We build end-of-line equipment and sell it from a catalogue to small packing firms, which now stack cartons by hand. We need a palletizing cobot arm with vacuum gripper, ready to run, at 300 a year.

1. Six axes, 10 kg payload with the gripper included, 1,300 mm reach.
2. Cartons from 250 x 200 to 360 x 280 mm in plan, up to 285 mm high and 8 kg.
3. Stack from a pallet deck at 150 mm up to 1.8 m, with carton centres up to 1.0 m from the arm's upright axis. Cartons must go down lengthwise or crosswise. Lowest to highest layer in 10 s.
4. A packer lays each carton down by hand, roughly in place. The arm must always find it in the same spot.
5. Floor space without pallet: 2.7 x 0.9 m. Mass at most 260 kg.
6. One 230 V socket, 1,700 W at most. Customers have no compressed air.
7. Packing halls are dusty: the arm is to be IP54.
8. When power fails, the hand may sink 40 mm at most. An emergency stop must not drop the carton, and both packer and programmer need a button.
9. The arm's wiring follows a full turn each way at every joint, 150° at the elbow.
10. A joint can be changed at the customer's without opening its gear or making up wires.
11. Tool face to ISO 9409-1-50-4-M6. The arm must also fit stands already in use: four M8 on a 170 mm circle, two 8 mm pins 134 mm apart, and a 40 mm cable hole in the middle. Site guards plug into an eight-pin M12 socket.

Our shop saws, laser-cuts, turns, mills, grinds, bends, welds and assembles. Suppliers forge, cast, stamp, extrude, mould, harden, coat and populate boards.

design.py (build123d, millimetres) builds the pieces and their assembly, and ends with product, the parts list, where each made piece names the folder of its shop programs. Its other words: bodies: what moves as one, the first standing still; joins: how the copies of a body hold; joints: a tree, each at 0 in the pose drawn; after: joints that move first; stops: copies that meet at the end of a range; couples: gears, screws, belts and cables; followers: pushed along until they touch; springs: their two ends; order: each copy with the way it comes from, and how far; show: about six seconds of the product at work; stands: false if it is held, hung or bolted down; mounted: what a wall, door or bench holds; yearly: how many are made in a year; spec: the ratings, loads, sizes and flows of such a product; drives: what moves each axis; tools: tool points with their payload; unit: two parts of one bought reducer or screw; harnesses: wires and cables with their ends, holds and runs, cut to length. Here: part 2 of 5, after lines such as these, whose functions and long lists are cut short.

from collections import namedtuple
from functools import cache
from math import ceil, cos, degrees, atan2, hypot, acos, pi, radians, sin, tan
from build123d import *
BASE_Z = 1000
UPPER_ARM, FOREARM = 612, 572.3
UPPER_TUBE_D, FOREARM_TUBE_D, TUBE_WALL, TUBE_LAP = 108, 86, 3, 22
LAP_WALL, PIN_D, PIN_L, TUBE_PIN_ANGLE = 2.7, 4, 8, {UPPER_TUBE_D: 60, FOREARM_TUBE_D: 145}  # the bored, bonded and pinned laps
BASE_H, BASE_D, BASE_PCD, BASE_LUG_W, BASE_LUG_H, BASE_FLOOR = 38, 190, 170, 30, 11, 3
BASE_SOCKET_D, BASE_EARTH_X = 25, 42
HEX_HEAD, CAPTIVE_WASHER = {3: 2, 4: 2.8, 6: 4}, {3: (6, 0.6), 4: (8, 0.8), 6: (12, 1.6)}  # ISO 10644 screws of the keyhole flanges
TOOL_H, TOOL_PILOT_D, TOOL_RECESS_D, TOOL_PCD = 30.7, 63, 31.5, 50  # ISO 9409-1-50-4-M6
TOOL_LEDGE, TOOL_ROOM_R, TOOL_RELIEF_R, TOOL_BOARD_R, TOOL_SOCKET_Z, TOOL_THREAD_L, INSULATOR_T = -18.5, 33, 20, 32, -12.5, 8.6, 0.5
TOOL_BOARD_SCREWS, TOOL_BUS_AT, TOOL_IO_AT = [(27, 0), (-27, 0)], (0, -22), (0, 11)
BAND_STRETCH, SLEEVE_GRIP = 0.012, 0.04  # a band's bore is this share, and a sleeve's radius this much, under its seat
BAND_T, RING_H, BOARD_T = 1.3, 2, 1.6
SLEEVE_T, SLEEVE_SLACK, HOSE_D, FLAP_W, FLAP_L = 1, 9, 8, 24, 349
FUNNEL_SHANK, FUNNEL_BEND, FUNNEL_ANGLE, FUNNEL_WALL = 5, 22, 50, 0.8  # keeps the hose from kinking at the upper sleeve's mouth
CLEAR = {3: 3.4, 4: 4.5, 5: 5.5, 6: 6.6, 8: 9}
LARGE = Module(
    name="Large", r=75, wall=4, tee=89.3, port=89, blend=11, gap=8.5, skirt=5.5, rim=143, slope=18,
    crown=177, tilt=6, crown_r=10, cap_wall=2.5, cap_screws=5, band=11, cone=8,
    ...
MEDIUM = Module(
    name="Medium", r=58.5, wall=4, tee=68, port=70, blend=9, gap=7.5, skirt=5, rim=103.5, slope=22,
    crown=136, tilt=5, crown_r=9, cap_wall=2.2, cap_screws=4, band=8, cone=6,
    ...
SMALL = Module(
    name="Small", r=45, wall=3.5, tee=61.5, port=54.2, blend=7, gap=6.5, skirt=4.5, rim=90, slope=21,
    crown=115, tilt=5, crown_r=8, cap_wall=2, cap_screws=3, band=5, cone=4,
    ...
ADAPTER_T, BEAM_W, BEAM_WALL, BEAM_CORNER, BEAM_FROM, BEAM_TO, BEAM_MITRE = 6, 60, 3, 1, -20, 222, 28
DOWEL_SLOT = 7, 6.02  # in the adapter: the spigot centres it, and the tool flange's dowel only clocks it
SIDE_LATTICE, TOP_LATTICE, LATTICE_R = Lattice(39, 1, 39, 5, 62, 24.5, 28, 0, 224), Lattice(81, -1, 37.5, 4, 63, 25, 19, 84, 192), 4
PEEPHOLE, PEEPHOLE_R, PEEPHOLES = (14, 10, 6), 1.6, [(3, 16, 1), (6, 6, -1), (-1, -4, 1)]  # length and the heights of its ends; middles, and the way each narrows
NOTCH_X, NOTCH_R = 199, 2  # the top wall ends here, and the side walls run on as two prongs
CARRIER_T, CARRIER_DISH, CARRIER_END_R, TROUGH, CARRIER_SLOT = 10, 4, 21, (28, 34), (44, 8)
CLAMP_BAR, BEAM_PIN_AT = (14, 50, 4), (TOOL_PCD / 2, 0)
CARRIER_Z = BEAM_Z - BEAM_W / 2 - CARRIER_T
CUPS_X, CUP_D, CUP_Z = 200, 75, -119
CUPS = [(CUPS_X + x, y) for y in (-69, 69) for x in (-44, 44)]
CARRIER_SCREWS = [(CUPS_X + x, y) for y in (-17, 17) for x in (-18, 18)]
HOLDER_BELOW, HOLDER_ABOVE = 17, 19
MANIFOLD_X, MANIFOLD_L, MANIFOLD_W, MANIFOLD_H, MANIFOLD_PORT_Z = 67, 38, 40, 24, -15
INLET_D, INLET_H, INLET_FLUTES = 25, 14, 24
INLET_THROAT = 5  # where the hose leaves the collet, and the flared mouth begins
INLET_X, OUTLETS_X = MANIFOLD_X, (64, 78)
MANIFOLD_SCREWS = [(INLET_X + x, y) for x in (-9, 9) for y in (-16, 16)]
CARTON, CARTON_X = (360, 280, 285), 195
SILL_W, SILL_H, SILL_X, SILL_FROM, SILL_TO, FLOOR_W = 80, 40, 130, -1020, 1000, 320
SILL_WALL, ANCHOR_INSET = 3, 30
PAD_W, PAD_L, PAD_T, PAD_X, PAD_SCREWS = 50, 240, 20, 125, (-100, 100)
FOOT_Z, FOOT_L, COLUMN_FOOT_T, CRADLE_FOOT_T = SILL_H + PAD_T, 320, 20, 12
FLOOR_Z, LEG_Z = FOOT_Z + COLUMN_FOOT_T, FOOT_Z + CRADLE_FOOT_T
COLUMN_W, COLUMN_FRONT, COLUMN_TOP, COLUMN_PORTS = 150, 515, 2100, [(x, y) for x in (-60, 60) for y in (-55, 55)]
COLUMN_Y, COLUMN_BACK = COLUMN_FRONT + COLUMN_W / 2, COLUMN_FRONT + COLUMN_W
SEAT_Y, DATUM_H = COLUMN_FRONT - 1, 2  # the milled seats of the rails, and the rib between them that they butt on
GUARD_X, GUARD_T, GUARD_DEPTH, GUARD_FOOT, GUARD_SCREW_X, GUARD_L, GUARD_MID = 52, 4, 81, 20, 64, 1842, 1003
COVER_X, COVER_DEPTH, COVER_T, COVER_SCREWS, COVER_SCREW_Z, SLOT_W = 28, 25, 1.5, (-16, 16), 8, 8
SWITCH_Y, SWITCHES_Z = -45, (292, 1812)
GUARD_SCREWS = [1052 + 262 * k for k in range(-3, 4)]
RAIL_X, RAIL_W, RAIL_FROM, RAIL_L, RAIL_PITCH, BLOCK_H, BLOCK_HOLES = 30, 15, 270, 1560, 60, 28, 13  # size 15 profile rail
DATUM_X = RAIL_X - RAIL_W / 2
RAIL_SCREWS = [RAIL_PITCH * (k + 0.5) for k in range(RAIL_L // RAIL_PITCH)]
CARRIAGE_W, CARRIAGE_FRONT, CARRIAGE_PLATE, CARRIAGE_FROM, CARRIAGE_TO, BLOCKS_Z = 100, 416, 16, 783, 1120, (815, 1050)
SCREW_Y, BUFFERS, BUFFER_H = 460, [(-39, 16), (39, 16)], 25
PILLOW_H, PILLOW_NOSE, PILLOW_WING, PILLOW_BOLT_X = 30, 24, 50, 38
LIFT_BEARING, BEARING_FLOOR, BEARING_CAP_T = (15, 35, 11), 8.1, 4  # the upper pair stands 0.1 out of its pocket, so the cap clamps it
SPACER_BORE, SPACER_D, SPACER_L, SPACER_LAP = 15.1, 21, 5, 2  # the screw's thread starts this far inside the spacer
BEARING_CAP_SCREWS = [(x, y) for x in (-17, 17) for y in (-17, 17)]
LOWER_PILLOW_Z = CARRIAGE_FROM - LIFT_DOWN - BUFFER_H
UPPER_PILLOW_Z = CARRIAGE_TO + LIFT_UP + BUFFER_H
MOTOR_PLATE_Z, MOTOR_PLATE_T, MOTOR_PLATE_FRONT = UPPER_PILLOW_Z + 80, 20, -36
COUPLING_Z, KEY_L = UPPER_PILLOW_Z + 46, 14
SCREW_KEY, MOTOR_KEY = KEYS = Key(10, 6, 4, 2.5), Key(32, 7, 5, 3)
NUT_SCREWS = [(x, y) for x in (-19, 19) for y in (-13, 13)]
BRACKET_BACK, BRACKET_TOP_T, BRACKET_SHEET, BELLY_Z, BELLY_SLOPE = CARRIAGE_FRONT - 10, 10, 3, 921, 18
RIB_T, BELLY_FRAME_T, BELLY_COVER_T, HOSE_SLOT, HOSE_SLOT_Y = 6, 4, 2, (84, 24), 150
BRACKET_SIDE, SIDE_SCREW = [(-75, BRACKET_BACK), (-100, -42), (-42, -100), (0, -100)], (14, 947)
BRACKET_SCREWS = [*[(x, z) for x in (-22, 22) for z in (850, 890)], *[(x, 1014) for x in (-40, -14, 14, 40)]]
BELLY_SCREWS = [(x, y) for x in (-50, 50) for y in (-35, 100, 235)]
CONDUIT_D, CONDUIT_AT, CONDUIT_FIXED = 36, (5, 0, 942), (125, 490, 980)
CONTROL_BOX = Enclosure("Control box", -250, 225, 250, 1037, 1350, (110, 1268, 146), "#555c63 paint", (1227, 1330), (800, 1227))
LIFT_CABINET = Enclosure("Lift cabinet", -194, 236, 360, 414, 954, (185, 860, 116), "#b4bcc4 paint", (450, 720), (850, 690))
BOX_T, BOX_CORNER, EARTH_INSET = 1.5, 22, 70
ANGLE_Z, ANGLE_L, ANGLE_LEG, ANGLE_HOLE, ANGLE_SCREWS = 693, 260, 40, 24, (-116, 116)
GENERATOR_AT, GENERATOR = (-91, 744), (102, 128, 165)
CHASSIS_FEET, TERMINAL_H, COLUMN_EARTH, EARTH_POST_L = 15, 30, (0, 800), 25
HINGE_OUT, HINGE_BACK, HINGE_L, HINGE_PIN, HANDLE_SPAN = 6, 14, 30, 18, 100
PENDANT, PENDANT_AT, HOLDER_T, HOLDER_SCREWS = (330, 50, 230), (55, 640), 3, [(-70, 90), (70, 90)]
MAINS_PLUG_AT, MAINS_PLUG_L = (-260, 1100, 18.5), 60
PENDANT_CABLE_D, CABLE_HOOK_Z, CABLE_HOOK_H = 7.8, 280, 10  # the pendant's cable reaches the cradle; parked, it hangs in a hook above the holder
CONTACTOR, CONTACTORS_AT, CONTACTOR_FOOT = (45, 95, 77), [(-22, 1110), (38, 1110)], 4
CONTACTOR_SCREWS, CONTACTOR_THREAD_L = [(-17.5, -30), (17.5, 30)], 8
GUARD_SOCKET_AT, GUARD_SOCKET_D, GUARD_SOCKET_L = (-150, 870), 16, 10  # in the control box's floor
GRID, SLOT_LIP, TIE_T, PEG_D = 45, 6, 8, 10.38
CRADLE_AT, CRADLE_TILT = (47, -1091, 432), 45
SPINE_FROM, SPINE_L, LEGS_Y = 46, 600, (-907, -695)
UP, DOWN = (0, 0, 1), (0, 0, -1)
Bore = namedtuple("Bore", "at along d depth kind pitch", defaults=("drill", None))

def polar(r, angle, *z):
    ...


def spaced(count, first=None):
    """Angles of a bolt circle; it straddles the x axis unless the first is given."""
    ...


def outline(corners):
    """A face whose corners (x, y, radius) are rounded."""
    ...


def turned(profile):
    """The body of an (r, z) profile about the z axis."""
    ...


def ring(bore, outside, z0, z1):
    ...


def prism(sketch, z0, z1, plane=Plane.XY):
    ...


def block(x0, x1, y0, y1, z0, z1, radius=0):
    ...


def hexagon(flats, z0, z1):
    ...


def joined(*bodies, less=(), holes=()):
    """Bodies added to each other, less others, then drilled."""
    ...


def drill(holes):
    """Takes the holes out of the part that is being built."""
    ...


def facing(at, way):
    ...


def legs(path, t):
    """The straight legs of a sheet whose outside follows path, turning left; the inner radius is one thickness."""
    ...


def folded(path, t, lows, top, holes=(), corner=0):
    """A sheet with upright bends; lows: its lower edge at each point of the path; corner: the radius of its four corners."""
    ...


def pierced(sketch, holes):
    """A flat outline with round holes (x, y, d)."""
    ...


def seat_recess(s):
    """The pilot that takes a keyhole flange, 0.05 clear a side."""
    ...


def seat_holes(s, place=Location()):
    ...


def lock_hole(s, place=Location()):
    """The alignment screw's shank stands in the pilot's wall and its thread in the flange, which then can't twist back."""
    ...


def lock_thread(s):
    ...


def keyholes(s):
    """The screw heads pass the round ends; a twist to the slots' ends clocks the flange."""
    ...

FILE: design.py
def make_bus_bush(hole, bundle):
    """A split strain-relief bush, closed round the bundle once its plugs are through the board. It keeps the twist from the plugs."""
    r = hole / 2 + 0.02
    bush = turned([(bundle / 2, -0.5, 0.5), (r, -0.5, 0.3), (r, BOARD_T), (r + 1, BOARD_T), (r + 1, BOARD_T + 2, 0.5), (bundle / 2, BOARD_T + 2, 0.5)])
    return joined(bush, less=[block(0, hole, -0.1, 0.1, -1, BOARD_T + 2)])


def make_bus_clip(s):
    """Bites on the board's edge, and springs open to take the bundle that leaves by the side port."""
    bundle, top = s.bus["port"], BOARD_T + 1.2
    return joined(block(s.flat_x - 4, s.clip_x, -3, 3, -1.2, top), Pos(s.clip_x, 0) * ring(0, bundle + 2.4, -1.2, top),
                  less=[block(s.flat_x - 4, s.flat_x, -3, 3, 0.02, BOARD_T - 0.02), Pos(s.clip_x, 0) * ring(0, bundle, -1.2, top),
                        Pos(s.clip_x, 0) * block(-0.1, 0.1, 0, bundle, -1.2, top)])


# ---------------------------------------------------------------- base, tubes and tool flange

def tube_start(s):
    return s.band + 1.5 + s.cone


def tube_end_profile(s, tube_d):
    neck, spigot, top = s.bolt_r - s.keyhole / 2 - 0.5, tube_d / 2 - LAP_WALL - 0.05, tube_start(s)
    groove, bore = max(s.skirt - 0.5, HEX_HEAD[s.bolt] + CAPTIVE_WASHER[s.bolt][1] + 0.6), min(spigot, neck) - 3
    mouth = [(bore, groove + neck - 4 - bore), (neck - 4, groove), (neck - 4, -s.flange_t, 0.5)] if neck - 4 > bore else [(bore, -s.flange_t, 0.5)]
    return [*mouth, (s.flange_r, -s.flange_t, 0.4), (s.flange_r, 0), (neck, 0), (neck, groove), (s.r - BAND_T, groove), (s.r - BAND_T, s.band), (s.port_r, s.band),
            (s.port_r, s.band + 1.5), (tube_d / 2 + 0.5, top), (spigot, top), (spigot, top + TUBE_LAP, 1), (bore, top + TUBE_LAP, 0.5)]


def lap_hole(s, tube_d, side):
    """For the dowel that clocks the keyholes to the tube; side is 1 at the inner end and -1 at the outer."""
    angle, ((spigot, *_), (bore, *_)) = side * TUBE_PIN_ANGLE[tube_d], tube_end_profile(s, tube_d)[-2:]
    return Bore(polar(spigot, angle, tube_start(s) + TUBE_LAP / 2), polar(-1, angle, 0), PIN_D, spigot - bore + 0.5, "ream")


def make_tube_end(s, tube_d, side):
    with BuildPart() as end:
        add(turned(tube_end_profile(s, tube_d)))
        add(prism(keyholes(s), -s.flange_t, 0), mode=Mode.SUBTRACT)
        drill([lock_thread(s), lap_hole(s, tube_d, side)])
    return end.part


def tube_span(first, second, distance):
    """Where a tube starts and ends, from the face of the first port."""
    return tube_start(first), distance - first.port - second.port - tube_start(second)


def tube_profile(d, z0, z1):
    bore, seat, deep = d / 2 - TUBE_WALL, d / 2 - LAP_WALL, TUBE_LAP + 0.5
    return [(seat, z0, 0.5), (d / 2, z0), (d / 2, z1), (seat, z1, 0.5), (seat, z1 - deep), (bore, z1 - deep), (bore, z0 + deep), (seat, z0 + deep)]


def tube_holes(d, z0, z1):
    angle = TUBE_PIN_ANGLE[d]
    return [Bore(polar(d / 2, angle, z), polar(-1, angle, 0), PIN_D, TUBE_WALL, "ream") for z in (z0 + TUBE_LAP / 2, z1 - TUBE_LAP / 2)]


UPPER_TUBE = UPPER_TUBE_D, *tube_span(LARGE, MEDIUM, UPPER_ARM)
FOREARM_TUBE = FOREARM_TUBE_D, *tube_span(MEDIUM, SMALL, FOREARM)


def make_upper_tube():
    return joined(turned(tube_profile(*UPPER_TUBE)), holes=tube_holes(*UPPER_TUBE))


def make_forearm_tube():
    return joined(turned(tube_profile(*FOREARM_TUBE)), holes=tube_holes(*FOREARM_TUBE))


def sleeve_section(tube_d):
    """The cloth's radius on the tube and on the hose, the hose's distance, and the angle at which the cloth leaves the tube."""
    tube, hose = tube_d / 2 - SLEEVE_GRIP, HOSE_D / 2 + 1
    distance = tube + HOSE_D / 2 + SLEEVE_SLACK
    return tube, hose, distance, degrees(acos((tube - hose) / distance))


def make_sleeve(tube_d, span):
    tube, hose, distance, angle = sleeve_section(tube_d)
    with BuildPart() as sleeve:
        with BuildSketch(Plane.XY.offset(span[0])):
            for more, mode in ((SLEEVE_T, Mode.ADD), (0, Mode.SUBTRACT)):
                on_tube = [polar(tube + more, a) for a in (angle, 180, -angle)]
                on_hose = [Vector(distance, 0) + polar(hose + more, a) for a in (-angle, 0, angle)]
                with BuildLine():
                    ThreePointArc(*on_tube)
                    Line(on_tube[-1], on_hose[0])
                    ThreePointArc(*on_hose)
                    Line(on_hose[-1], on_tube[0])
                make_face(mode=mode)
        extrude(amount=span[1] - span[0])
    return sleeve.part


def make_hose_funnel():
    """Its shank lies along +z in the sleeve's ridge."""
    outside = sleeve_section(UPPER_TUBE_D)[1]
    with BuildPart() as funnel:
        with BuildSketch(Plane.XZ):
            with BuildLine():
                shank = Line((outside - FUNNEL_WALL, FUNNEL_SHANK), (outside - FUNNEL_WALL, 0))
                inner = JernArc(shank @ 1, shank % 1, FUNNEL_BEND, FUNNEL_ANGLE)
                outer = JernArc((outside, 0), shank % 1, FUNNEL_BEND - FUNNEL_WALL, FUNNEL_ANGLE)
                Line(inner @ 1, outer @ 1)
                Polyline(outer @ 0, (outside, FUNNEL_SHANK), shank @ 0)
            make_face()
        revolve(axis=Axis.Z)
    return funnel.part


def flap_outline():
    return outline([(x, y, 3) for x, y in ((-FLAP_W / 2, 0), (FLAP_W / 2, 0), (FLAP_W / 2, FLAP_L), (-FLAP_W / 2, FLAP_L))])


def make_sleeve_flap():
    return prism(flap_outline(), 0, SLEEVE_T)


def base_profile():
    s, hole = LARGE, BASE_SOCKET_D / 2 + 0.1
    return [(hole, -BASE_H), (BASE_D / 2, -BASE_H, 0.5), (BASE_D / 2, BASE_LUG_H - BASE_H, 0.5), (s.port_r, BASE_LUG_H - BASE_H), (s.port_r, 0), *seat_recess(s)[::-1],
            (s.port_bore, -s.flange_t), (s.port_bore, BASE_FLOOR - BASE_H, 2), (hole, BASE_FLOOR - BASE_H)]


def base_outline(stock=0):
    """Barrel and four bolt lugs."""
    with BuildSketch() as plan:
        Circle(LARGE.port_r + stock)
        for angle in (45, 135):
            Rectangle(BASE_D + 8, BASE_LUG_W + 2 * stock, rotation=angle)
        fillet([v for v in plan.vertices() if hypot(v.X, v.Y) < LARGE.r + stock and abs(v.Y) > 1], 7)
    return plan.sketch


BASE_PINS, BASE_EARTH = [polar(67, a) for a in (0, 180)], Bore((BASE_EARTH_X, 0, -BASE_H), UP, 5, BASE_FLOOR)


def base_holes():
    return [*seat_holes(LARGE), lock_hole(LARGE), BASE_EARTH,
            *[Bore(polar(BASE_PCD / 2, a, -BASE_H), UP, 8.5, BASE_LUG_H) for a in spaced(4)],
            *[Bore((*p, -BASE_H), UP, 8, 9, "ream") for p in BASE_PINS]]


def make_base_flange():
    with BuildPart() as base:
        add(turned(base_profile()))
        add(prism(base_outline(), -BASE_H, 0), mode=Mode.INTERSECT)
        drill(base_holes())
    return base.part


def tool_flange_profile():
    s, pilot, recess = SMALL, TOOL_PILOT_D / 2, TOOL_RECESS_D / 2
    return [(0, 6 - TOOL_H), (recess, 6 - TOOL_H), (recess, -TOOL_H, 0.5), (pilot, -TOOL_H, 0.5), (pilot, 6.5 - TOOL_H), (s.port_r, 6.5 - TOOL_H, 3), (s.port_r, 0),
            *seat_recess(s)[::-1], (TOOL_ROOM_R, -s.flange_t), (TOOL_ROOM_R, TOOL_LEDGE), (TOOL_RELIEF_R, TOOL_LEDGE), (TOOL_RELIEF_R, TOOL_LEDGE - 2), (0, TOOL_LEDGE - 2)]


def tool_flange_holes():
    return [*seat_holes(SMALL), lock_hole(SMALL), lock_hole(SMALL)._replace(d=4.5, depth=0.8, kind="flat"),
            *[Bore(polar(TOOL_PCD / 2, a, -TOOL_H), UP, 6, TOOL_THREAD_L, "tap") for a in spaced(4)],
            Bore((0, TOOL_PCD / 2, -TOOL_H), UP, 6, 6, "ream"),
            *[Bore((*p, TOOL_LEDGE), DOWN, 3, 5.5, "tap") for p in TOOL_BOARD_SCREWS],
            Bore((0, SMALL.r, TOOL_SOCKET_Z), (0, -1, 0), 12, 1, "flat"), Bore((0, SMALL.r - 1, TOOL_SOCKET_Z), (0, -1, 0), 8, 12, "thread", 1)]


def make_tool_flange():
    return joined(turned(tool_flange_profile()), holes=tool_flange_holes())


def tool_board_outline():
    with BuildSketch() as flat:
        Circle(TOOL_BOARD_R)
    return flat.sketch


def make_tool_board():
    return prism(pierced(tool_board_outline(), [(*p, 3.2) for p in TOOL_BOARD_SCREWS]), 0, BOARD_T)


def insulator_outline():
    with BuildSketch() as flat:
        Circle(TOOL_ROOM_R - 0.3)
    return pierced(flat.sketch, [(0, 0, 2 * TOOL_RELIEF_R - 2), *[(*p, 3.4) for p in TOOL_BOARD_SCREWS]])


def make_tool_board_insulator():
    return prism(insulator_outline(), 0, INSULATOR_T)


def make_tool_socket():
    return joined(ring(0, 8, -8, 9), hexagon(10, 0, 3), less=[ring(0, 5.5, 5, 9)])


def make_base_socket():
    # A ten-pin socket in a threaded panel bush, its leads potted
    return joined(ring(0, BASE_SOCKET_D, 0, BASE_FLOOR + 6), ring(0, BASE_SOCKET_D + 5, -2, 0), block(-12, 12, -5.5, 5.5, -8, 0))


# ---------------------------------------------------------------- gripper

TOOL_SCREWS = [polar(TOOL_PCD / 2, a) for a in spaced(4)]
SPIGOT_R = TOOL_RECESS_D / 2 - 0.01  # one spigot centres the adapter in the tool flange, the other the beam on the adapter
ADAPTER = [(10, -ADAPTER_T - BEAM_WALL), (SPIGOT_R, -ADAPTER_T - BEAM_WALL, 0.5), (SPIGOT_R, -ADAPTER_T), (TOOL_PILOT_D / 2, -ADAPTER_T, 0.5),
           (TOOL_PILOT_D / 2, 0, 0.5), (SPIGOT_R, 0), (SPIGOT_R, 4, 0.5), (10, 4)]


def adapter_holes():
    return [*[Bore((*p, 0), DOWN, 6.6, ADAPTER_T) for p in TOOL_SCREWS], Bore((*BEAM_PIN_AT, 0), DOWN, PIN_D, ADAPTER_T, "ream")]


def dowel_slot():
    with BuildSketch() as slot:
        with Locations((0, TOOL_PCD / 2)):
            SlotOverall(*DOWEL_SLOT, rotation=90)
    return slot.sketch


def make_gripper_adapter():
    return joined(turned(ADAPTER), less=[prism(dowel_slot(), -ADAPTER_T, 0)], holes=adapter_holes())


def windows(row):
    """Triangles that point to either side in turn; where the row is cut off, an end one keeps its inner side."""
    faces = []
    for k in range(row.count):
        middle, way = row.first + k * row.pitch, row.way * (-1) ** k
        left, tip, right = (min(max(middle + side * row.width / 2, row.left), row.right) for side in (-1, 0, 1))
        height = (row.base + row.tip) * (1 - 2 * abs(tip - middle) / row.width)
        faces.append(outline([(x, way * (y - row.base), LATTICE_R) for x, y in ((left, 0), (right, 0), (tip, height))]))
    return faces


def peepholes():
    """Three small windows in each side, under the tool flange."""
    length, tall, low = PEEPHOLE
    return [outline([(x + way * a / 2, z + b / 2, PEEPHOLE_R) for a, b in ((-length, tall), (-length, -tall), (length, -low), (length, low))]) for x, z, way in PEEPHOLES]


def beam_notch():
    half = BEAM_W / 2 - BEAM_WALL
    return outline([(x, y, NOTCH_R) for x, y in ((NOTCH_X, -half), (BEAM_TO, -half), (BEAM_TO, half), (NOTCH_X, half))])


def beam_holes():
    top, bottom = BEAM_W / 2, -BEAM_W / 2
    above = [*[(*p, 6.6) for p in TOOL_SCREWS], (INLET_X, 0, 14), *[(*p, CLEAR[3]) for p in MANIFOLD_SCREWS]]
    below = [*[(CUPS_X - 36 * k, 0, 24) for k in range(5)], *[(CUPS_X + 18 - 36 * k, y, 6.6) for k in (*range(6), 4.5) for y in (-17, 17)],
             *[(*p, 12) for p in TOOL_SCREWS if p[0] > 0]]
    return [*[Bore((x, y, top), DOWN, d, BEAM_WALL) for x, y, d in above], *[Bore((x, y, bottom), UP, d, BEAM_WALL) for x, y, d in below],
            Bore((0, 0, top), DOWN, TOOL_RECESS_D, BEAM_WALL, "bore"), Bore((*BEAM_PIN_AT, top), DOWN, PIN_D, BEAM_WALL, "ream")]


def box_tube(w, h, wall, corner):
    with BuildSketch() as section:
        RectangleRounded(w, h, corner)
        Rectangle(w - 2 * wall, h - 2 * wall, mode=Mode.SUBTRACT)
    return section.sketch


def make_lattice_beam():
    cut = (cos(radians(BEAM_MITRE)), 0, sin(radians(BEAM_MITRE)))
    with BuildPart() as beam:
        add(prism(box_tube(BEAM_W, BEAM_W, BEAM_WALL, BEAM_CORNER), BEAM_FROM - BEAM_W, BEAM_TO + BEAM_W, Plane.YZ))
        split(bisect_by=Plane((BEAM_FROM, 0, 0), z_dir=cut))
        split(bisect_by=Plane((BEAM_TO, 0, 0), z_dir=cut), keep=Keep.BOTTOM)
        add([prism(w, -BEAM_W, BEAM_W, Plane.XZ) for w in (*windows(SIDE_LATTICE), *peepholes())], mode=Mode.SUBTRACT)
        add([prism(w, 0, BEAM_W) for w in (*windows(TOP_LATTICE), beam_notch())], mode=Mode.SUBTRACT)
        drill(beam_holes())
    return beam.part


def carrier_outline():
    with BuildSketch() as plan:
        with Locations((CUPS_X, 0)):
            Rectangle(60, 60)
        for cup, screw in zip(CUPS, CARRIER_SCREWS):
            way = Vector(cup) - Vector(screw)
            with Locations(Vector(cup) - way * 0.4):
                SlotCenterToCenter(way.length * 0.8, 2 * CARRIER_END_R, rotation=degrees(atan2(way.Y, way.X)))
        offset(amount=5)
        offset(amount=-5)
        with Locations((CUPS_X, 0)):
            SlotOverall(*CARRIER_SLOT, rotation=90, mode=Mode.SUBTRACT)
    return plan.sketch


def carrier_troughs():
    """Each arm is hollowed between two rims."""
    with BuildSketch() as plan:
        for cup, screw in zip(CUPS, CARRIER_SCREWS):
            way = (Vector(cup) - Vector(screw)).normalized()
            with Locations(Vector(cup) - way * TROUGH[0] / 2):
                SlotCenterToCenter(*TROUGH, rotation=degrees(atan2(way.Y, way.X)))
    return plan.sketch


def carrier_holes():
    return [*[Bore((*p, CARRIER_T - CARRIER_DISH), DOWN, 16.5, CARRIER_T - CARRIER_DISH) for p in CUPS],
            *[Bore((*p, CARRIER_T), DOWN, 6, CARRIER_T, "thread") for p in CARRIER_SCREWS]]


def make_cup_carrier():
    return joined(prism(carrier_outline(), 0, CARRIER_T), less=[prism(carrier_troughs(), CARRIER_T - CARRIER_DISH, CARRIER_T)], holes=carrier_holes())


def clamp_bar_outline():
    with BuildSketch() as plan:
        RectangleRounded(*CLAMP_BAR[:2], 2)
    return pierced(plan.sketch, [(0, y, 6.6) for _, y in CARRIER_SCREWS[::2]])


def make_clamp_bar():
    return prism(clamp_bar_outline(), 0, CLAMP_BAR[2])


def make_holder_nut():
    return joined(turned([(8, 0), (16, 0, 0.5), (16, 7), (14.5, 10.5), (11, 12.5), (8, 12.5)]), less=[Pos(polar(20, a)) * ring(0, 12, 2, 13) for a in spaced(6)])


# M16x1.5 outside; M10x1 at both ends for the cup and the elbow
CUP_HOLDER = [(4.5, -HOLDER_BELOW), (13, -HOLDER_BELOW, 1), (13, -8), (17, -4), (17, 0, 0.5), (7, 0), (7, 3), (8, 3), (8, HOLDER_ABOVE, 1), (4.5, HOLDER_ABOVE)]
HOLDER_THREADS = [Bore((0, 0, -HOLDER_BELOW), UP, 10, 9, "tap", 1), Bore((0, 0, HOLDER_ABOVE), DOWN, 10, 9, "tap", 1)]


def make_cup_holder():
    return joined(turned(CUP_HOLDER), holes=HOLDER_THREADS)


def manifold_holes():
    """The inlet meets a gallery, and the gallery two cross bores with an outlet at each end."""
    end, half = MANIFOLD_X - MANIFOLD_L / 2, MANIFOLD_W / 2
    return [Bore((INLET_X, 0, 0), DOWN, 10, 8, "tap", 1), Bore((INLET_X, 0, 0), DOWN, 9, 4 - MANIFOLD_PORT_Z, "flat"),
            *[Bore((*p, 0), DOWN, 3, 6, "tap") for p in MANIFOLD_SCREWS],
            Bore((end, 0, MANIFOLD_PORT_Z), (1, 0, 0), 6, OUTLETS_X[1] - end), Bore((end, 0, MANIFOLD_PORT_Z), (1, 0, 0), 8, 9.5, "tap", 1),
            *[Bore((x, -half, MANIFOLD_PORT_Z), (0, 1, 0), 7, MANIFOLD_W) for x in OUTLETS_X],
            *[Bore((x, side * half, MANIFOLD_PORT_Z), (0, -side, 0), 8, 8, "tap", 1) for x in OUTLETS_X for side in (-1, 1)]]


def make_manifold():
    return joined(block(MANIFOLD_X - MANIFOLD_L / 2, MANIFOLD_X + MANIFOLD_L / 2, -MANIFOLD_W / 2, MANIFOLD_W / 2, -MANIFOLD_H, 0), holes=manifold_holes())


def make_cup_fitting():
    return turned([(3, 7), (5, 7), (5, 0), (15, 0, 1), (15, -4), (3, -4)])


def make_cup_bellows():
    folds = [(16, -4), (22, -7, 1.5), (19, -9.5, 0.8), (34, -14.5, 1.8), (23, -18.5), (23, -19)]
    with BuildPart() as bellows:
        with BuildSketch(Plane.XZ):
            add(outline([(8, -4), *folds, (18, -19), (27, -14.5), (14, -10), (14, -6), (8, -6)]))
        revolve(axis=Axis.Z)
    return bellows.part


def make_cup_lip():
    low = CUP_Z - CARRIER_Z + HOLDER_BELOW
    return turned([(18, -19), (26, -19), (CUP_D / 2, low + 1.2), (CUP_D / 2, low), (CUP_D / 2 - 5, low), (24, -21.5), (18, -21.5)])


def make_push_in(thread, length, hose):
    """A straight push-in fitting; its thread points to -z."""
    outside = hose + 5
    return joined(ring(0, thread, -length, 0), hexagon(outside + 0.5, 0, 4), ring(0, outside, 4, 10), ring(0, outside - 3, 10, 11.5), ring(0, outside - 1, 11.5, 13),
                  less=[ring(0, min(hose - 2, thread - 3), -length, 13)])


def make_inlet_fitting():
    """A rotary push-in fitting: its fluted body turns on the threaded stem, so the hose does not wind up with the wrist, and its flared mouth keeps it from kinking."""
    body = turned([(0, 4), (INLET_D / 2, 4, 0.5), (INLET_D / 2, INLET_H - 4, 1), (9.5, INLET_H - 4), (9.5, INLET_H, 0.5),
                   (8, INLET_H), (HOSE_D / 2 + 0.5, INLET_THROAT), (0, INLET_THROAT)])
    flutes = [Pos(polar(INLET_D / 2 + 0.3, a)) * ring(0, 1.6, 4, INLET_H) for a in spaced(INLET_FLUTES)]
    return joined(ring(0, 10, -9, 0), hexagon(19, 0, 4), body, less=[*flutes, ring(0, HOSE_D - 2, -9, INLET_H)])


def make_push_in_elbow():
    side = Pos(0, 0, 14) * Rot(0, 90, 0)
    return joined(ring(0, 10, -7, 0), hexagon(14, 0, 6), turned([(0, 6), (5, 6), (5, 19, 2), (0, 19)]), side * ring(0, 11, 0, 17), side * ring(0, 9, 17, 18.5), side * ring(0, 11, 18.5, 20),
                  less=[ring(0, 4.5, -7, 16.5), side * ring(0, 4, 0, 20)])


def make_carton():
    length, width, height = CARTON
    return joined(block(-length / 2, length / 2, -width / 2, width / 2, -height, 0),
                  less=[block(4 - length / 2, length / 2 - 4, 4 - width / 2, width / 2 - 4, 4 - height, -4), block(4 - length / 2, length / 2 - 4, -0.8, 0.8, -4, 0)])


# ---------------------------------------------------------------- floor frame and column

def anchor_holes():
    """For an M12 floor anchor at each end."""
    return [Bore((0, side * SILL_H / 2, z), (0, -side, 0), d, SILL_WALL) for z in (ANCHOR_INSET, SILL_TO - SILL_FROM - ANCHOR_INSET) for side, d in ((1, 25), (-1, 13.5))]


def make_sill():
    return joined(prism(box_tube(SILL_W, SILL_H, SILL_WALL, SILL_WALL), 0, SILL_TO - SILL_FROM), holes=anchor_holes())


def floor_plate(length):
    return outline([(x, y, 10) for x, y in ((-FLOOR_W / 2, -length / 2), (FLOOR_W / 2, -length / 2), (FLOOR_W / 2, length / 2), (-FLOOR_W / 2, length / 2))])


PAD_HOLES = [*[Bore((0, y, PAD_T), DOWN, 12, PAD_T, "thread") for y in PAD_SCREWS], Bore((0, 0, PAD_T), DOWN, 8, PAD_T, "ream")]

FOOT_SCREWS = [(x, y) for x in (-PAD_X, PAD_X) for y in PAD_SCREWS]


def pad_outline():
    with BuildSketch() as plan:
        RectangleRounded(PAD_W, PAD_L, 5)
    return plan.sketch


def make_foot_pad():
    return joined(prism(pad_outline(), 0, PAD_T), holes=PAD_HOLES)


def foot_holes(screws, t):
    return [*[Bore((*p, t), DOWN, 13, t) for p in (*screws, *FOOT_SCREWS)], *[Bore((x, 0, t), DOWN, 8, t, "ream") for x in (-PAD_X, PAD_X)]]


CRADLE_FOOT_Y = sum(LEGS_Y) / 2
LEG_SCREWS = [(CRADLE_AT[0] + x, y - CRADLE_FOOT_Y) for y in LEGS_Y for x in (-GRID / 2, GRID / 2)]


DECK_FROM, DECK_TO, DECK_T = CRADLE_FOOT_Y + FOOT_L / 2 + 1, COLUMN_Y - FOOT_L / 2 - 1, 3


def make_deck():
    return prism(floor_plate(DECK_TO - DECK_FROM), 0, DECK_T)


def make_column_foot():
    return joined(prism(floor_plate(FOOT_L), 0, COLUMN_FOOT_T), holes=foot_holes(COLUMN_PORTS, COLUMN_FOOT_T))


def make_cradle_foot():
    return joined(prism(floor_plate(FOOT_L), 0, CRADLE_FOOT_T), holes=foot_holes(LEG_SCREWS, CRADLE_FOOT_T))


def column_section():
    """Thick front and back for tapped holes, a pad for the rails' seats, and a screw port in each corner."""
    half = COLUMN_W / 2
    quarter = [(half - 7, 44, 2), (49, 44, 8), (49, half - 10, 2)]
    room = [*quarter, *[(-x, y, r) for x, y, r in quarter[::-1]], *[(-x, -y, r) for x, y, r in quarter], *[(x, -y, r) for x, y, r in quarter[::-1]]]
    with BuildSketch() as section:
        RectangleRounded(COLUMN_W, COLUMN_W, 3)
        with Locations((0, -half)):
            RectangleRounded(CARRIAGE_W, 2 * (COLUMN_FRONT - SEAT_Y + DATUM_H), 0.5)
        add(outline(room), mode=Mode.SUBTRACT)
    return pierced(section.sketch, [(*p, 10.3) for p in COLUMN_PORTS])


PILLOW_BOLTS_Z = LOWER_PILLOW_Z - PILLOW_H / 2, UPPER_PILLOW_Z + PILLOW_H / 2, MOTOR_PLATE_Z + MOTOR_PLATE_T / 2
CONTROL_BOX_SCREWS = [(x, z) for x in (-35, 35) for z in (CONTROL_BOX.bottom + 40, CONTROL_BOX.top - 40)]
CONDUIT_ARM_SCREWS = 560, 600


def column_holes():
    half, seat, front, back = COLUMN_W / 2, SEAT_Y - COLUMN_Y, (0, 1, 0), (0, -1, 0)
    return [*[Bore((*p, FLOOR_Z), UP, 12, 34, "tap") for p in COLUMN_PORTS],
            *[Bore((x, seat, RAIL_FROM + z), front, 4, 11, "thread") for x in (-RAIL_X, RAIL_X) for z in RAIL_SCREWS],
            *[Bore((x, -half, z), front, 5, 9.5, "tap") for x in (-GUARD_SCREW_X, GUARD_SCREW_X) for z in GUARD_SCREWS],
            *[Bore((x, seat, z), front, 8, 11, "thread") for x in (-PILLOW_BOLT_X, PILLOW_BOLT_X) for z in PILLOW_BOLTS_Z],
            *[Bore((x, half, z), back, 6, 10, "thread") for x, z in CONTROL_BOX_SCREWS], Bore((COLUMN_EARTH[0], half, COLUMN_EARTH[1]), back, 5, 10, "thread"),
            *[Bore((side * half, half - ANGLE_HOLE - 12, ANGLE_Z + z), (-side, 0, 0), 6, 7, "thread") for side in (-1, 1) for z in ANGLE_SCREWS],
            *[Bore((half, y - COLUMN_Y, CONDUIT_FIXED[2]), (-1, 0, 0), 6, 7, "thread") for y in CONDUIT_ARM_SCREWS]]


def make_column():
    seats = [block(side * DATUM_X, side * COLUMN_W / 2, -COLUMN_W, SEAT_Y - COLUMN_Y, FLOOR_Z, COLUMN_TOP) for side in (-1, 1)]
    return joined(prism(column_section(), FLOOR_Z, COLUMN_TOP), less=seats, holes=column_holes())


def make_column_cap():
    half = COLUMN_W / 2
    return joined(block(-half, half, -half, half, 0, 4, 3), *[Pos(*p) * ring(0, PEG_D, -10, 0) for p in COLUMN_PORTS])


def guard_section():
    """Its front flange turns inward, and leaves only a slot for the carriage's web beside the cover."""
    lip = COVER_X + SLOT_W - GUARD_X
    return outline([(0, 0, 0.5), (0, 3 - GUARD_DEPTH, 1), (lip, 3 - GUARD_DEPTH, 1), (lip, -GUARD_DEPTH, 1), (GUARD_T, -GUARD_DEPTH, 2),
                    (GUARD_T, -GUARD_T, 1), (GUARD_FOOT, -GUARD_T, 1), (GUARD_FOOT, 0, 0.5)])


def guard_holes(side):
    """The left guard is the same profile turned end for end; the right one carries the limit switches."""
    return [*[Bore((GUARD_SCREW_X - GUARD_X, 0, side * (z - GUARD_MID)), (0, -1, 0), 5.5, GUARD_T) for z in GUARD_SCREWS],
            *[Bore((0, SWITCH_Y, z - GUARD_MID), (1, 0, 0), 8, GUARD_T, "thread", 1) for z in SWITCHES_Z if side > 0]]


def make_rail_guard(side):
    return joined(prism(guard_section(), -GUARD_L / 2, GUARD_L / 2), holes=guard_holes(side))


# ---------------------------------------------------------------- lift drive

def rail_section(play=0):
    side = RAIL_W / 2 + play
    half = [(side, 0), (side, -5), (side - 2, -7), (side - 2, -9), (side, -11), (side, -15 - play)]
    return outline([*half, *[(-x, y) for x, y in half[::-1]]])


def make_rail():
    return joined(prism(rail_section(), 0, RAIL_L), holes=[Bore((0, -15, z), (0, 1, 0), d, depth) for z in RAIL_SCREWS for d, depth in ((4.5, 15), (7.5, 5))])


BLOCK_SCREWS = [(x, z) for x in (-BLOCK_HOLES, BLOCK_HOLES) for z in (-BLOCK_HOLES, BLOCK_HOLES)]


def make_rail_block():
    return joined(block(-17, 17, -BLOCK_H, -4.5, -20, 20), block(-16.5, 16.5, 4 - BLOCK_H, -4.5, -30, 30), less=[prism(rail_section(0.03), -30, 30)],
                  holes=[Bore((x, -BLOCK_H, z), (0, 1, 0), 4, 6) for x, z in BLOCK_SCREWS])


CARRIAGE_BACK, CARRIAGE_GRIP = SEAT_Y - BLOCK_H, 35
CARRIAGE_SCREWS = [(rail + x, height + z) for rail in (-RAIL_X, RAIL_X) for height in BLOCKS_Z for x, z in BLOCK_SCREWS]


def carriage_section(stock=0):
    """About the screw's axis. Two webs reach through the slots to the front plate, and the cover passes between them."""
    front, back = CARRIAGE_FRONT - SCREW_Y, CARRIAGE_BACK - SCREW_Y
    y0, half, inner, outer = front + CARRIAGE_PLATE, CARRIAGE_W / 2, COVER_X + 1, COVER_X + SLOT_W - 2
    y1, both = y0 + 7, lambda right: outline([*right, *[(-x, y, r) for x, y, r in right[::-1]]])
    with BuildSketch() as section:
        add(both([(half, front - stock, 0.5), (half, y0, 1), (outer, y0, 2), (outer, y1, 2), (half, y1, 1), (half, back + stock, 0.5)]))
        add(both([(inner, y0, 2), (inner, 2, 2), (inner - 4.5, 2, 2), (inner - 4.5, y1, 2)]), mode=Mode.SUBTRACT)
        Circle(12, mode=Mode.SUBTRACT)
    return section.sketch


def carriage_holes():
    front, head, back = CARRIAGE_FRONT - SCREW_Y, CARRIAGE_BACK - CARRIAGE_GRIP - SCREW_Y, (0, 1, 0)
    return [Bore((0, 0, CARRIAGE_TO), DOWN, 36.5, 42, "flat"),  # the nut finds the screw's line before its screws are tightened
            *[Bore((*p, CARRIAGE_TO), DOWN, 5, 12, "tap") for p in NUT_SCREWS],
            *[Bore((x, front, z), back, 8, CARRIAGE_PLATE, "thread") for x, z in BRACKET_SCREWS],
            *[hole for x, z in CARRIAGE_SCREWS for hole in (Bore((x, front, z), back, 8, head - front, "flat"), Bore((x, head + CARRIAGE_GRIP, z), (0, -1, 0), 4.5, CARRIAGE_GRIP))]]


def make_carriage():
    return joined(prism(carriage_section(), CARRIAGE_FROM, CARRIAGE_TO), holes=carriage_holes())


PILLOW_BACK = SEAT_Y - SCREW_Y
GROOVE_X, GROOVE_DEPTH = DATUM_X + 0.025, DATUM_H + 0.5  # blocks and motor plate straddle the column's rib


def datum_groove():
    return block(-GROOVE_X, GROOVE_X, PILLOW_BACK - GROOVE_DEPTH, PILLOW_BACK, 0, PILLOW_H)


NOSE_X, WING_Y = COVER_X - 2 * COVER_T, PILLOW_BACK - PILLOW_WING


def pillow_outline():
    """The nose carries the cover; the wings take the bolts."""
    right = [(NOSE_X, -PILLOW_NOSE), (NOSE_X, WING_Y), (CARRIAGE_W / 2, WING_Y), (CARRIAGE_W / 2, PILLOW_BACK)]
    return outline([*right, *[(-x, y) for x, y in right[::-1]]])


def pillow_holes():
    return [Bore((0, 0, PILLOW_H), DOWN, LIFT_BEARING[1] + 0.02, PILLOW_H - BEARING_FLOOR, "bore"), Bore((0, 0, BEARING_FLOOR), DOWN, 30, BEARING_FLOOR, "flat"),
            *[Bore((*p, PILLOW_H), DOWN, 4, 9, "tap") for p in BEARING_CAP_SCREWS], *[Bore((*p, 0), UP, 16, 3, "flat") for p in BUFFERS],
            *[Bore((x, -PILLOW_NOSE, COVER_SCREW_Z), (0, 1, 0), 4, 8, "tap") for x in COVER_SCREWS],
            *[Bore((x, PILLOW_BACK, PILLOW_H / 2), (0, -1, 0), 9, PILLOW_WING) for x in (-PILLOW_BOLT_X, PILLOW_BOLT_X)]]


def make_bearing_block():
    return joined(prism(pillow_outline(), 0, PILLOW_H), less=[datum_groove()], holes=pillow_holes())


def bearing_cap_outline():
    with BuildSketch() as plan:
        RectangleRounded(45, 45, 4)
    return pierced(plan.sketch, [(0, 0, 30), *[(*p, 4.5) for p in BEARING_CAP_SCREWS]])


def make_bearing_cap():
    return prism(bearing_cap_outline(), 0, BEARING_CAP_T)


MOTOR_SCREWS = [polar(35, a) for a in spaced(4)]  # 60 mm servo flange
MOTOR_PLATE_GRIP = 60


def motor_plate_holes():
    head, z, back = PILLOW_BACK - MOTOR_PLATE_GRIP, MOTOR_PLATE_T / 2, (0, 1, 0)
    return [Bore((0, 0, MOTOR_PLATE_T), DOWN, 50.02, MOTOR_PLATE_T, "bore"), *[Bore((*p, MOTOR_PLATE_T), DOWN, 5, 12, "tap") for p in MOTOR_SCREWS],
            *[hole for x in (-PILLOW_BOLT_X, PILLOW_BOLT_X)
              for hole in (Bore((x, MOTOR_PLATE_FRONT, z), back, 14, head - MOTOR_PLATE_FRONT, "flat"), Bore((x, head, z), back, 9, MOTOR_PLATE_GRIP))]]


def make_motor_plate():
    return joined(block(-CARRIAGE_W / 2, CARRIAGE_W / 2, MOTOR_PLATE_FRONT, PILLOW_BACK, 0, MOTOR_PLATE_T), less=[datum_groove()], holes=motor_plate_holes())


COVER = Pos(0, SCREW_Y - PILLOW_NOSE - COVER_T, GUARD_MID)
COVER_HOLES = [Bore((x, 0, z - GUARD_MID), (0, 1, 0), 4.5, COVER_T) for x in COVER_SCREWS for z in (LOWER_PILLOW_Z - COVER_SCREW_Z, UPPER_PILLOW_Z + COVER_SCREW_Z)]


def make_lift_cover():
    """Shuts in screw and coupling. At its highest the carriage stays 105 under the motor plate, a hand's gap to ISO 13854."""
    half, inner = GUARD_L / 2, COVER_X - COVER_T
    return joined(block(-COVER_X, COVER_X, 0, COVER_DEPTH, -half, half), less=[block(-inner, inner, COVER_T, COVER_DEPTH, -half, half)], holes=COVER_HOLES)


FLOATING_Z, SPACER_Z = BEARING_FLOOR + LIFT_BEARING[2] / 2, BEARING_FLOOR + 2 * LIFT_BEARING[2]  # from a block's inner face
NUT_SPACER = [(SPACER_BORE / 2, 0, 0.3), (SPACER_D / 2, 0, 0.3), (SPACER_D / 2, SPACER_L, 0.3), (SPACER_BORE / 2, SPACER_L, 0.3)]


def make_nut_spacer():
    """Bears on the inner ring, and lifts the lock nut clear of the bearing cap."""
    return turned(NUT_SPACER)


def make_lock_nut():
    """DIN 981 KM2, with its four slots for a hook spanner."""
    return joined(turned([(7.5, 0), (12.5, 0, 2), (12.5, 5), (7.5, 5)]), less=[Rot(0, 0, a) * block(10.5, 13, -2, 2, 0, 5) for a in spaced(4, 0)])


def make_key(key):
    """In the coupling's frame, on the front of its shaft."""
    with BuildPart() as body:
        with BuildSketch(Plane.XZ.offset(key.r - key.seat)):
            with Locations((0, key.z)):
                SlotOverall(KEY_L, key.size, rotation=90)
        extrude(amount=key.size)
    return body.part


def key_screw(key):
    """The thread of the set screw that bears on the key."""
    return Bore((0, -15, key.z - 2), (0, 1, 0), 4, 15 - key.r + key.seat - key.size)


def make_ball_screw():
    low, high, thread_end = LOWER_PILLOW_Z - FLOATING_Z, UPPER_PILLOW_Z + BEARING_FLOOR, COUPLING_Z - 4
    return joined(turned([(0, low - 12), (7.5, low - 12, 0.5), (7.5, low), (10, low), (10, high), (7.5, high), (7.5, thread_end), (6, thread_end),
                          (6, COUPLING_Z + 20, 0.5), (0, COUPLING_Z + 20)]), less=[Pos(0, 0, COUPLING_Z) * make_key(SCREW_KEY)])


def make_ball_nut():
    return joined(ring(0, 36, -40, 0), block(-25, 25, -20, 20, 0, 10, 6), less=[ring(0, 20.1, -40, 10)], holes=[Bore((*p, 10), DOWN, 5.5, 10) for p in NUT_SCREWS])


def make_coupling():
    keyways = [block(-key.size / 2, key.size / 2, key_screw(key).depth - 15.3, 0, z, z + 20) for key, z in zip(KEYS, (0, 20))]
    return joined(turned([(6, 0), (15, 0, 1), (15, 40, 1), (7, 40), (7, 20), (6, 20)]), less=keyways, holes=[key_screw(key) for key in KEYS])


def make_lift_motor_shaft():
    return joined(ring(0, 14, -30, 39.9), less=[Pos(0, 0, COUPLING_Z - MOTOR_PLATE_Z - MOTOR_PLATE_T) * make_key(MOTOR_KEY)])


def make_lift_motor():
    corners = [Pos(*p) * block(-6, 6, -6, 6, 6, 140) for p in MOTOR_SCREWS]
    return joined(block(-30, 30, -30, 30, 0, 140, 3), ring(0, 50, -3, 0), less=[*corners, ring(0, 14.1, -3, 40)], holes=[Bore((*p, 6), DOWN, 5.5, 6) for p in MOTOR_SCREWS])


def make_limit_switch():
    return joined(ring(0, 8, -GUARD_T - 0.5, 26), hexagon(13, 0, 4))


# ---------------------------------------------------------------- bracket

def belly_z(y):
    return BELLY_Z - y * tan(radians(BELLY_SLOPE))


def bracket_side(side):
    """The left (-1) or right (1) half of the bracket's skirt, as the sizes of folded()."""
    path = BRACKET_SIDE if side < 0 else [(-x, y) for x, y in BRACKET_SIDE[::-1]]
    flank = legs(BRACKET_SIDE, BRACKET_SHEET)[0]
    at, inward = flank.start + flank.way * SIDE_SCREW[0], Vector(UP).cross(flank.way)
    hanger = Bore((-side * at.X, at.Y, SIDE_SCREW[1]), (-side * inward.X, inward.Y, 0), 5, BRACKET_SHEET, "thread")  # the bracket hangs by it in coating; a screw then shuts it
    return path, BRACKET_SHEET, [belly_z(y) for _, y in path], BASE_Z - BRACKET_TOP_T, [hanger]


def make_bracket_side(side):
    return folded(*bracket_side(side))


def bracket_top_outline():
    left = [(x - 1, y - (y < 0), 2 if y > 0 else 14) for x, y in BRACKET_SIDE[:3]]
    with BuildSketch() as plan:
        add(outline([*left, *[(-x, y, r) for x, y, r in left[::-1]]]))
        Circle(22, mode=Mode.SUBTRACT)
        add(hose_slot(), mode=Mode.SUBTRACT)
    return plan.sketch


def hose_slot(more=0):
    with BuildSketch() as slot:
        with Locations((CONDUIT_AT[0], HOSE_SLOT_Y)):
            SlotOverall(*(size + 2 * more for size in HOSE_SLOT), rotation=90)
    return slot.sketch


def make_edge_trim():
    lips = [prism(hose_slot(3), z, z + 1.5) for z in (-1.5, BRACKET_TOP_T)]
    return joined(prism(hose_slot(0.05), 0, BRACKET_TOP_T), *lips, less=[prism(hose_slot(-2), -1.5, BRACKET_TOP_T + 1.5)])


def bracket_top_holes():
    return [*[Bore(polar(BASE_PCD / 2, a, BRACKET_TOP_T), DOWN, 8, BRACKET_TOP_T, "thread") for a in spaced(4)],
            *[Bore((*p, BRACKET_TOP_T), DOWN, 8, BRACKET_TOP_T, "ream") for p in BASE_PINS]]


def make_bracket_top():
    return joined(prism(bracket_top_outline(), 0, BRACKET_TOP_T), holes=bracket_top_holes())


def bracket_back_outline():
    half = -BRACKET_SIDE[0][0]
    right = [(half, round(belly_z(BRACKET_BACK)) - 2, 2), (half, BASE_Z, 2), (54, BASE_Z, 5), (54, BASE_Z + 28, 5)]
    return pierced(outline([*right, *[(-x, z, r) for x, z, r in right[::-1]]]), [(*p, 9) for p in BRACKET_SCREWS])


def make_bracket_back():
    return prism(bracket_back_outline(), 0, CARRIAGE_FRONT - BRACKET_BACK)


def belly_outline(inset):
    """The skirt's inside, seen square to the sloping belly."""
    stretch = 1 / cos(radians(BELLY_SLOPE))
    (x0, y0), (x1, y1), (x2, y2) = BRACKET_SIDE[:3]
    left = [(x0 + inset, y0 - 3), (x1 + inset, y1 + 2.5), (x2 + 2, y2 + inset + 1)]
    return outline([(side * x, y * stretch, 4) for side in (1, -1) for x, y in left[::side]])


def belly_frame_outline():
    with BuildSketch() as plan:
        add(belly_outline(BRACKET_SHEET + 0.15))
        with Locations((0, 140)):
            RectangleRounded(82, 400, 10, mode=Mode.SUBTRACT)
        with Locations((0, 32)):
            RectangleRounded(150, 110, 10, mode=Mode.SUBTRACT)  # a hand's way to the base socket
    return plan.sketch


BELLY_THREADS = [Bore((*p, BELLY_FRAME_T), DOWN, 5, BELLY_FRAME_T, "thread") for p in BELLY_SCREWS]


def make_belly_frame():
    return joined(prism(belly_frame_outline(), 0, BELLY_FRAME_T), holes=BELLY_THREADS)


def belly_cover_outline():
    with BuildSketch() as plan:
        add(belly_outline(BRACKET_SHEET + 0.8))
        with Locations((CONDUIT_AT[0] + 60, CONDUIT_AT[1])):
            SlotCenterToCenter(120, CONDUIT_D + 8, mode=Mode.SUBTRACT)  # open to the far side
    return pierced(plan.sketch, [(*p, 5.5) for p in BELLY_SCREWS])


def make_belly_cover():
    return prism(belly_cover_outline(), 0, BELLY_COVER_T)


def bracket_rib_outline():
    """Hangs from the top plate and carries the conduit's clamp."""
    top = BASE_Z - BRACKET_TOP_T - CONDUIT_AT[2]
    plate = outline([(-30, -10, 3), (30, -10, 3), (30, top), (21, top), (21, 12, 5), (-21, 12, 5), (-21, top), (-30, top)])
    return pierced(plate, [(x, 0, 4.5) for x in CLAMP_SCREWS])


CLAMP_BACK, CLAMP_SCREWS = CONDUIT_D / 2 + 6, (-22.5, 22.5)


def make_bracket_rib():
    return prism(bracket_rib_outline(), 0, RIB_T)


def make_conduit_clamp():
    return joined(block(-28, 28, -21, CLAMP_BACK, -8, 8, 2), less=[ring(0, CONDUIT_D, -8, 8)], holes=[Bore((x, CLAMP_BACK, 0), (0, -1, 0), 4, 14) for x in CLAMP_SCREWS])


def conduit_arm():
    x, y, z = CONDUIT_FIXED
    holes = [*[Bore((COLUMN_W / 2, at, z), (1, 0, 0), 6.6, 4) for at in CONDUIT_ARM_SCREWS], *[Bore((x + at, y + CLAMP_BACK, z), (0, 1, 0), 4.5, 4) for at in CLAMP_SCREWS]]
    return [(COLUMN_W / 2, 615), (COLUMN_W / 2, y + CLAMP_BACK), (x + 34, y + CLAMP_BACK)], 4, [z - 15] * 3, z + 15, holes


def make_conduit_arm():
    return folded(*conduit_arm())


# ---------------------------------------------------------------- enclosures

def chassis_feet(box):
    return [(x, z) for x in (box.left + BOX_CORNER, box.right - BOX_CORNER) for z in (box.bottom + BOX_CORNER, box.top - BOX_CORNER)]


def corner_screws(box):
    """The controller hangs by its upper feet, and leans on the lower."""
    return chassis_feet(box)[1::2] if box is CONTROL_BOX else chassis_feet(box)


def door_screws(box):
    return [(box.left, COLUMN_BACK + box.depth - 14, z) for z in (box.bottom + 50, box.top - 50)]


def hinge_places(box):
    return [Pos(box.right + HINGE_OUT, COLUMN_BACK + box.depth - HINGE_BACK, z) for z in (box.bottom + 60, box.top - 60)]


def handle_screws(box):
    return [(box.left + 40, (box.bottom + box.top + side * HANDLE_SPAN) / 2) for side in (-1, 1)]


def holder_screws(box):
    return [(PENDANT_AT[0] + x, PENDANT_AT[1] + z) for x, z in HOLDER_SCREWS if box is LIFT_CABINET]


def earth_studs(box):
    """The holes for the shell's and the door's earth stud."""
    back, (y, z) = COLUMN_BACK + box.depth, box.rail
    return [Bore((box.right, y, z - 140), (-1, 0, 0), 5, BOX_T), Bore((box.right - EARTH_INSET, back + BOX_T, z - 140), (0, -1, 0), 5, BOX_T)]


CABINET_SCREWS = [(side * (COLUMN_W / 2 + ANGLE_HOLE), ANGLE_Z + z) for side in (-1, 1) for z in ANGLE_SCREWS]
# Glands: place, and size of the cable
ARM_GLAND, STOP_GLAND = (CONDUIT_FIXED[0], 1110), (100, 1075)
FRONT_GLANDS = {CONTROL_BOX: {ARM_GLAND: 11, STOP_GLAND: 6}, LIFT_CABINET: {(100, 930): 9, (135, 860): 6, (170, 930): 6}}
FLOOR_GLANDS = {CONTROL_BOX: {(-226, 755): 9, (-222, 700): 8, (-120, 720): 6, (-80, 720): 6}, LIFT_CABINET: {}}
ROOF_GLANDS = {CONTROL_BOX: {(60, 800): 6}, LIFT_CABINET: {(-120, 850): 6, (-80, 850): 6}}
GENERATOR_SCREWS = [(GENERATOR_AT[0] + x, GENERATOR_AT[1] + y) for x, y in ((-35, -45), (35, 45))]


def gland_thread(cable):
    return 20 if cable > 10 else 16


def gland_holes(spots):
    return [(*p, gland_thread(cable) + 0.2) for p, cable in spots.items()]


def box_shell(box):
    """The sides end short of the door's bends."""
    back, inward = COLUMN_BACK + box.depth - 2, (0, 1, 0)
    mounts = [(*p, 6.6) for p in CONTROL_BOX_SCREWS] if box is CONTROL_BOX else [*[(*p, 6.6) for p in CABINET_SCREWS], (*COLUMN_EARTH, 12)]
    front = [*[(*p, 9) for p in corner_screws(box)], *mounts, *gland_holes(FRONT_GLANDS[box])]
    holes = [*[Bore((x, COLUMN_BACK, z), inward, d, BOX_T) for x, z, d in front], *[Bore(at, (1, 0, 0), 5.4, BOX_T) for at in door_screws(box)], earth_studs(box)[0],
             *[Bore((x, COLUMN_BACK + box.vent[0], box.vent[1]), (way, 0, 0), box.vent[2] - 24, BOX_T) for x, way in ((box.left, 1), (box.right, -1))]]
    return [(box.left, back), (box.left, COLUMN_BACK), (box.right, COLUMN_BACK), (box.right, back)], BOX_T, [box.bottom + BOX_T] * 4, box.top - BOX_T, holes


def make_shell(box):
    return folded(*box_shell(box))


DOOR_GAPS = 0.3, 1  # beside the shell, on the screws' and the hinges' side


def box_door(box):
    """It laps over the shell's sides, and shuts on the edges of roof and floor."""
    back, left, right = COLUMN_BACK + box.depth + BOX_T, box.left - DOOR_GAPS[0] - BOX_T, box.right + DOOR_GAPS[1] + BOX_T
    face = [*[(*p, 5.5) for p in handle_screws(box)], *[(*p, 5.4) for p in holder_screws(box)]]
    holes = [*[Bore((left, y, z), (1, 0, 0), 4.5, BOX_T) for _, y, z in door_screws(box)], *[Bore((x, back, z), (0, -1, 0), d, BOX_T) for x, z, d in face], earth_studs(box)[1]]
    return [(right, back - 12), (right, back), (left, back), (left, back - 25)], BOX_T, [box.bottom] * 4, box.top, holes


def make_hinge_pin():
    return joined(turned([(0, -HINGE_L), (4.5, -HINGE_L, 2), (4.5, 0), (2.95, 0), (2.95, HINGE_PIN, 1), (0, HINGE_PIN)]), block(-HINGE_OUT, 0, -2, 2, 3 - HINGE_L, -1))


def make_hinge_socket():
    leaf = block(DOOR_GAPS[1] + BOX_T - HINGE_OUT, 0, 0, 11, 1, HINGE_L - 3)
    return joined(turned([(0, 0), (4.5, 0), (4.5, HINGE_L, 2), (0, HINGE_L)]), leaf, less=[ring(0, 6, 0, HINGE_PIN + 2)])


def make_door_handle():
    half = HANDLE_SPAN / 2
    bow = outline([(0, -half - 6), (36, -half - 6, 14), (36, half + 6, 14), (0, half + 6), (0, half - 6), (28, half - 6, 6), (28, 6 - half, 6), (0, 6 - half)])
    return joined(prism(bow, -7, 7, Plane.YZ), holes=[Bore((0, 0, z), (0, 1, 0), 5, 12) for z in (-half, half)])


def make_pendant_holder():
    """A pocket on the door; the pendant stands in it, clear of the screws' heads."""
    depth, t = PENDANT[1] + 1, HOLDER_T
    section = outline([(0, -t), (3 * t + depth, -t), (3 * t + depth, 25), (2 * t + depth, 25), (2 * t + depth, 0), (2 * t, 0), (2 * t, 75), (t, 75), (t, 105), (0, 105)])
    return joined(prism(section, -100, 100, Plane.YZ), holes=[Bore((x, 0, z), (0, 1, 0), 4.5, t) for x, z in HOLDER_SCREWS])


def make_cable_hook():
    """Open at the top, so that the cable snaps in and out."""
    r = PENDANT_CABLE_D / 2
    seat = Pos(0, CABLE_HOOK_H) * Rot(0, 90, 0) * ring(0, PENDANT_CABLE_D, -8, 8)
    return joined(block(-20, 20, 0, 2, -15, 15), block(-8, 8, 2, CABLE_HOOK_H + r + 2, -r - 2, r), less=[seat, Pos(0, CABLE_HOOK_H) * block(-8, 8, 1 - r, r - 1, 0, r)])


def make_pendant_screen(room=0):
    w, depth, h = PENDANT
    return block(65 - w / 2 - room, w / 2 - 20 + room, depth - 2, depth, 28 - room, h - 18 + room)


def make_teach_pendant():
    w, depth, h = PENDANT
    case = prism(outline([(x, z, 20) for x, z in ((-w / 2, 0), (w / 2, 0), (w / 2, h), (-w / 2, h))]), -depth, 0, Plane.XZ)
    return joined(case, less=[make_pendant_screen(1.5)])


MUSHROOM = [(0, 0), (12, 0), (12, 14), (20, 14), (20, 26, 4), (0, 26)]


def make_stop_button():
    w, depth, h = PENDANT
    return facing((33 - w / 2, depth, h - 45), (0, 1, 0)) * turned(MUSHROOM)


def make_mains_plug():
    """CEE 7/7, from its face toward the cable."""
    body = turned([(0, 0), (18.5, 0, 1), (18.5, 32), (8, 45), (6, MAINS_PLUG_L), (0, MAINS_PLUG_L)])
    return joined(body, *[Pos(x, 0) * turned([(0, -19), (2.4, -19, 1), (2.4, 0), (0, 0)]) for x in (-9.5, 9.5)])


def make_door(box):
    return folded(*box_door(box))


def box_end_outline(box, roof):
    back = COLUMN_BACK + box.depth
    holes = gland_holes((ROOF_GLANDS if roof else FLOOR_GLANDS)[box])
    if box is CONTROL_BOX:
        holes += [(*p, 5.5) for p in GENERATOR_SCREWS] if roof else [(*GUARD_SOCKET_AT, GUARD_SOCKET_D + 0.2)]
    return pierced(outline([(box.left, COLUMN_BACK, 3), (box.right, COLUMN_BACK, 3), (box.right, back, 2), (box.left, back, 2)]), holes)


def make_box_end(box, roof):
    return prism(box_end_outline(box, roof), 0, BOX_T)


def make_vent(box):
    half = box.vent[2] / 2
    louvres = [block(10 - half, half - 10, y - 3, y + 3, 8, 12) for y in range(16 - int(half), int(half) - 12, 12)]
    r, behind = half - 12.15, -BOX_T - 0.1
    hook = prism(outline([(r - 1.2, 7), (r - 1.2, -5), (r - 0.2, -5), (r + 0.75, behind), (r, behind), (r, 7)]), -2.5, 2.5, Plane.XZ)
    frame = joined(block(-half, half, -half, half, 0, 12, 6), less=[*louvres, ring(2 * r - 6, 2 * r + 3, 0, 7)])
    return joined(frame, *[Rot(0, 0, a) * hook for a in spaced(8)])


def make_earth_stud():
    # Its head is clinched flush into the sheet
    return ring(0, 5, 0, 12)


CONTACTOR_SEAT = COLUMN_BACK + BOX_T + CHASSIS_FEET + 2
CONTACTORS = [Pos(x, CONTACTOR_SEAT, z) for x, z in CONTACTORS_AT]
CONTACTOR_THREADS = [Bore((x0 + x, CONTACTOR_SEAT, z0 + z), (0, -1, 0), 4, CONTACTOR_THREAD_L) for x0, z0 in CONTACTORS_AT for x, z in CONTACTOR_SCREWS]
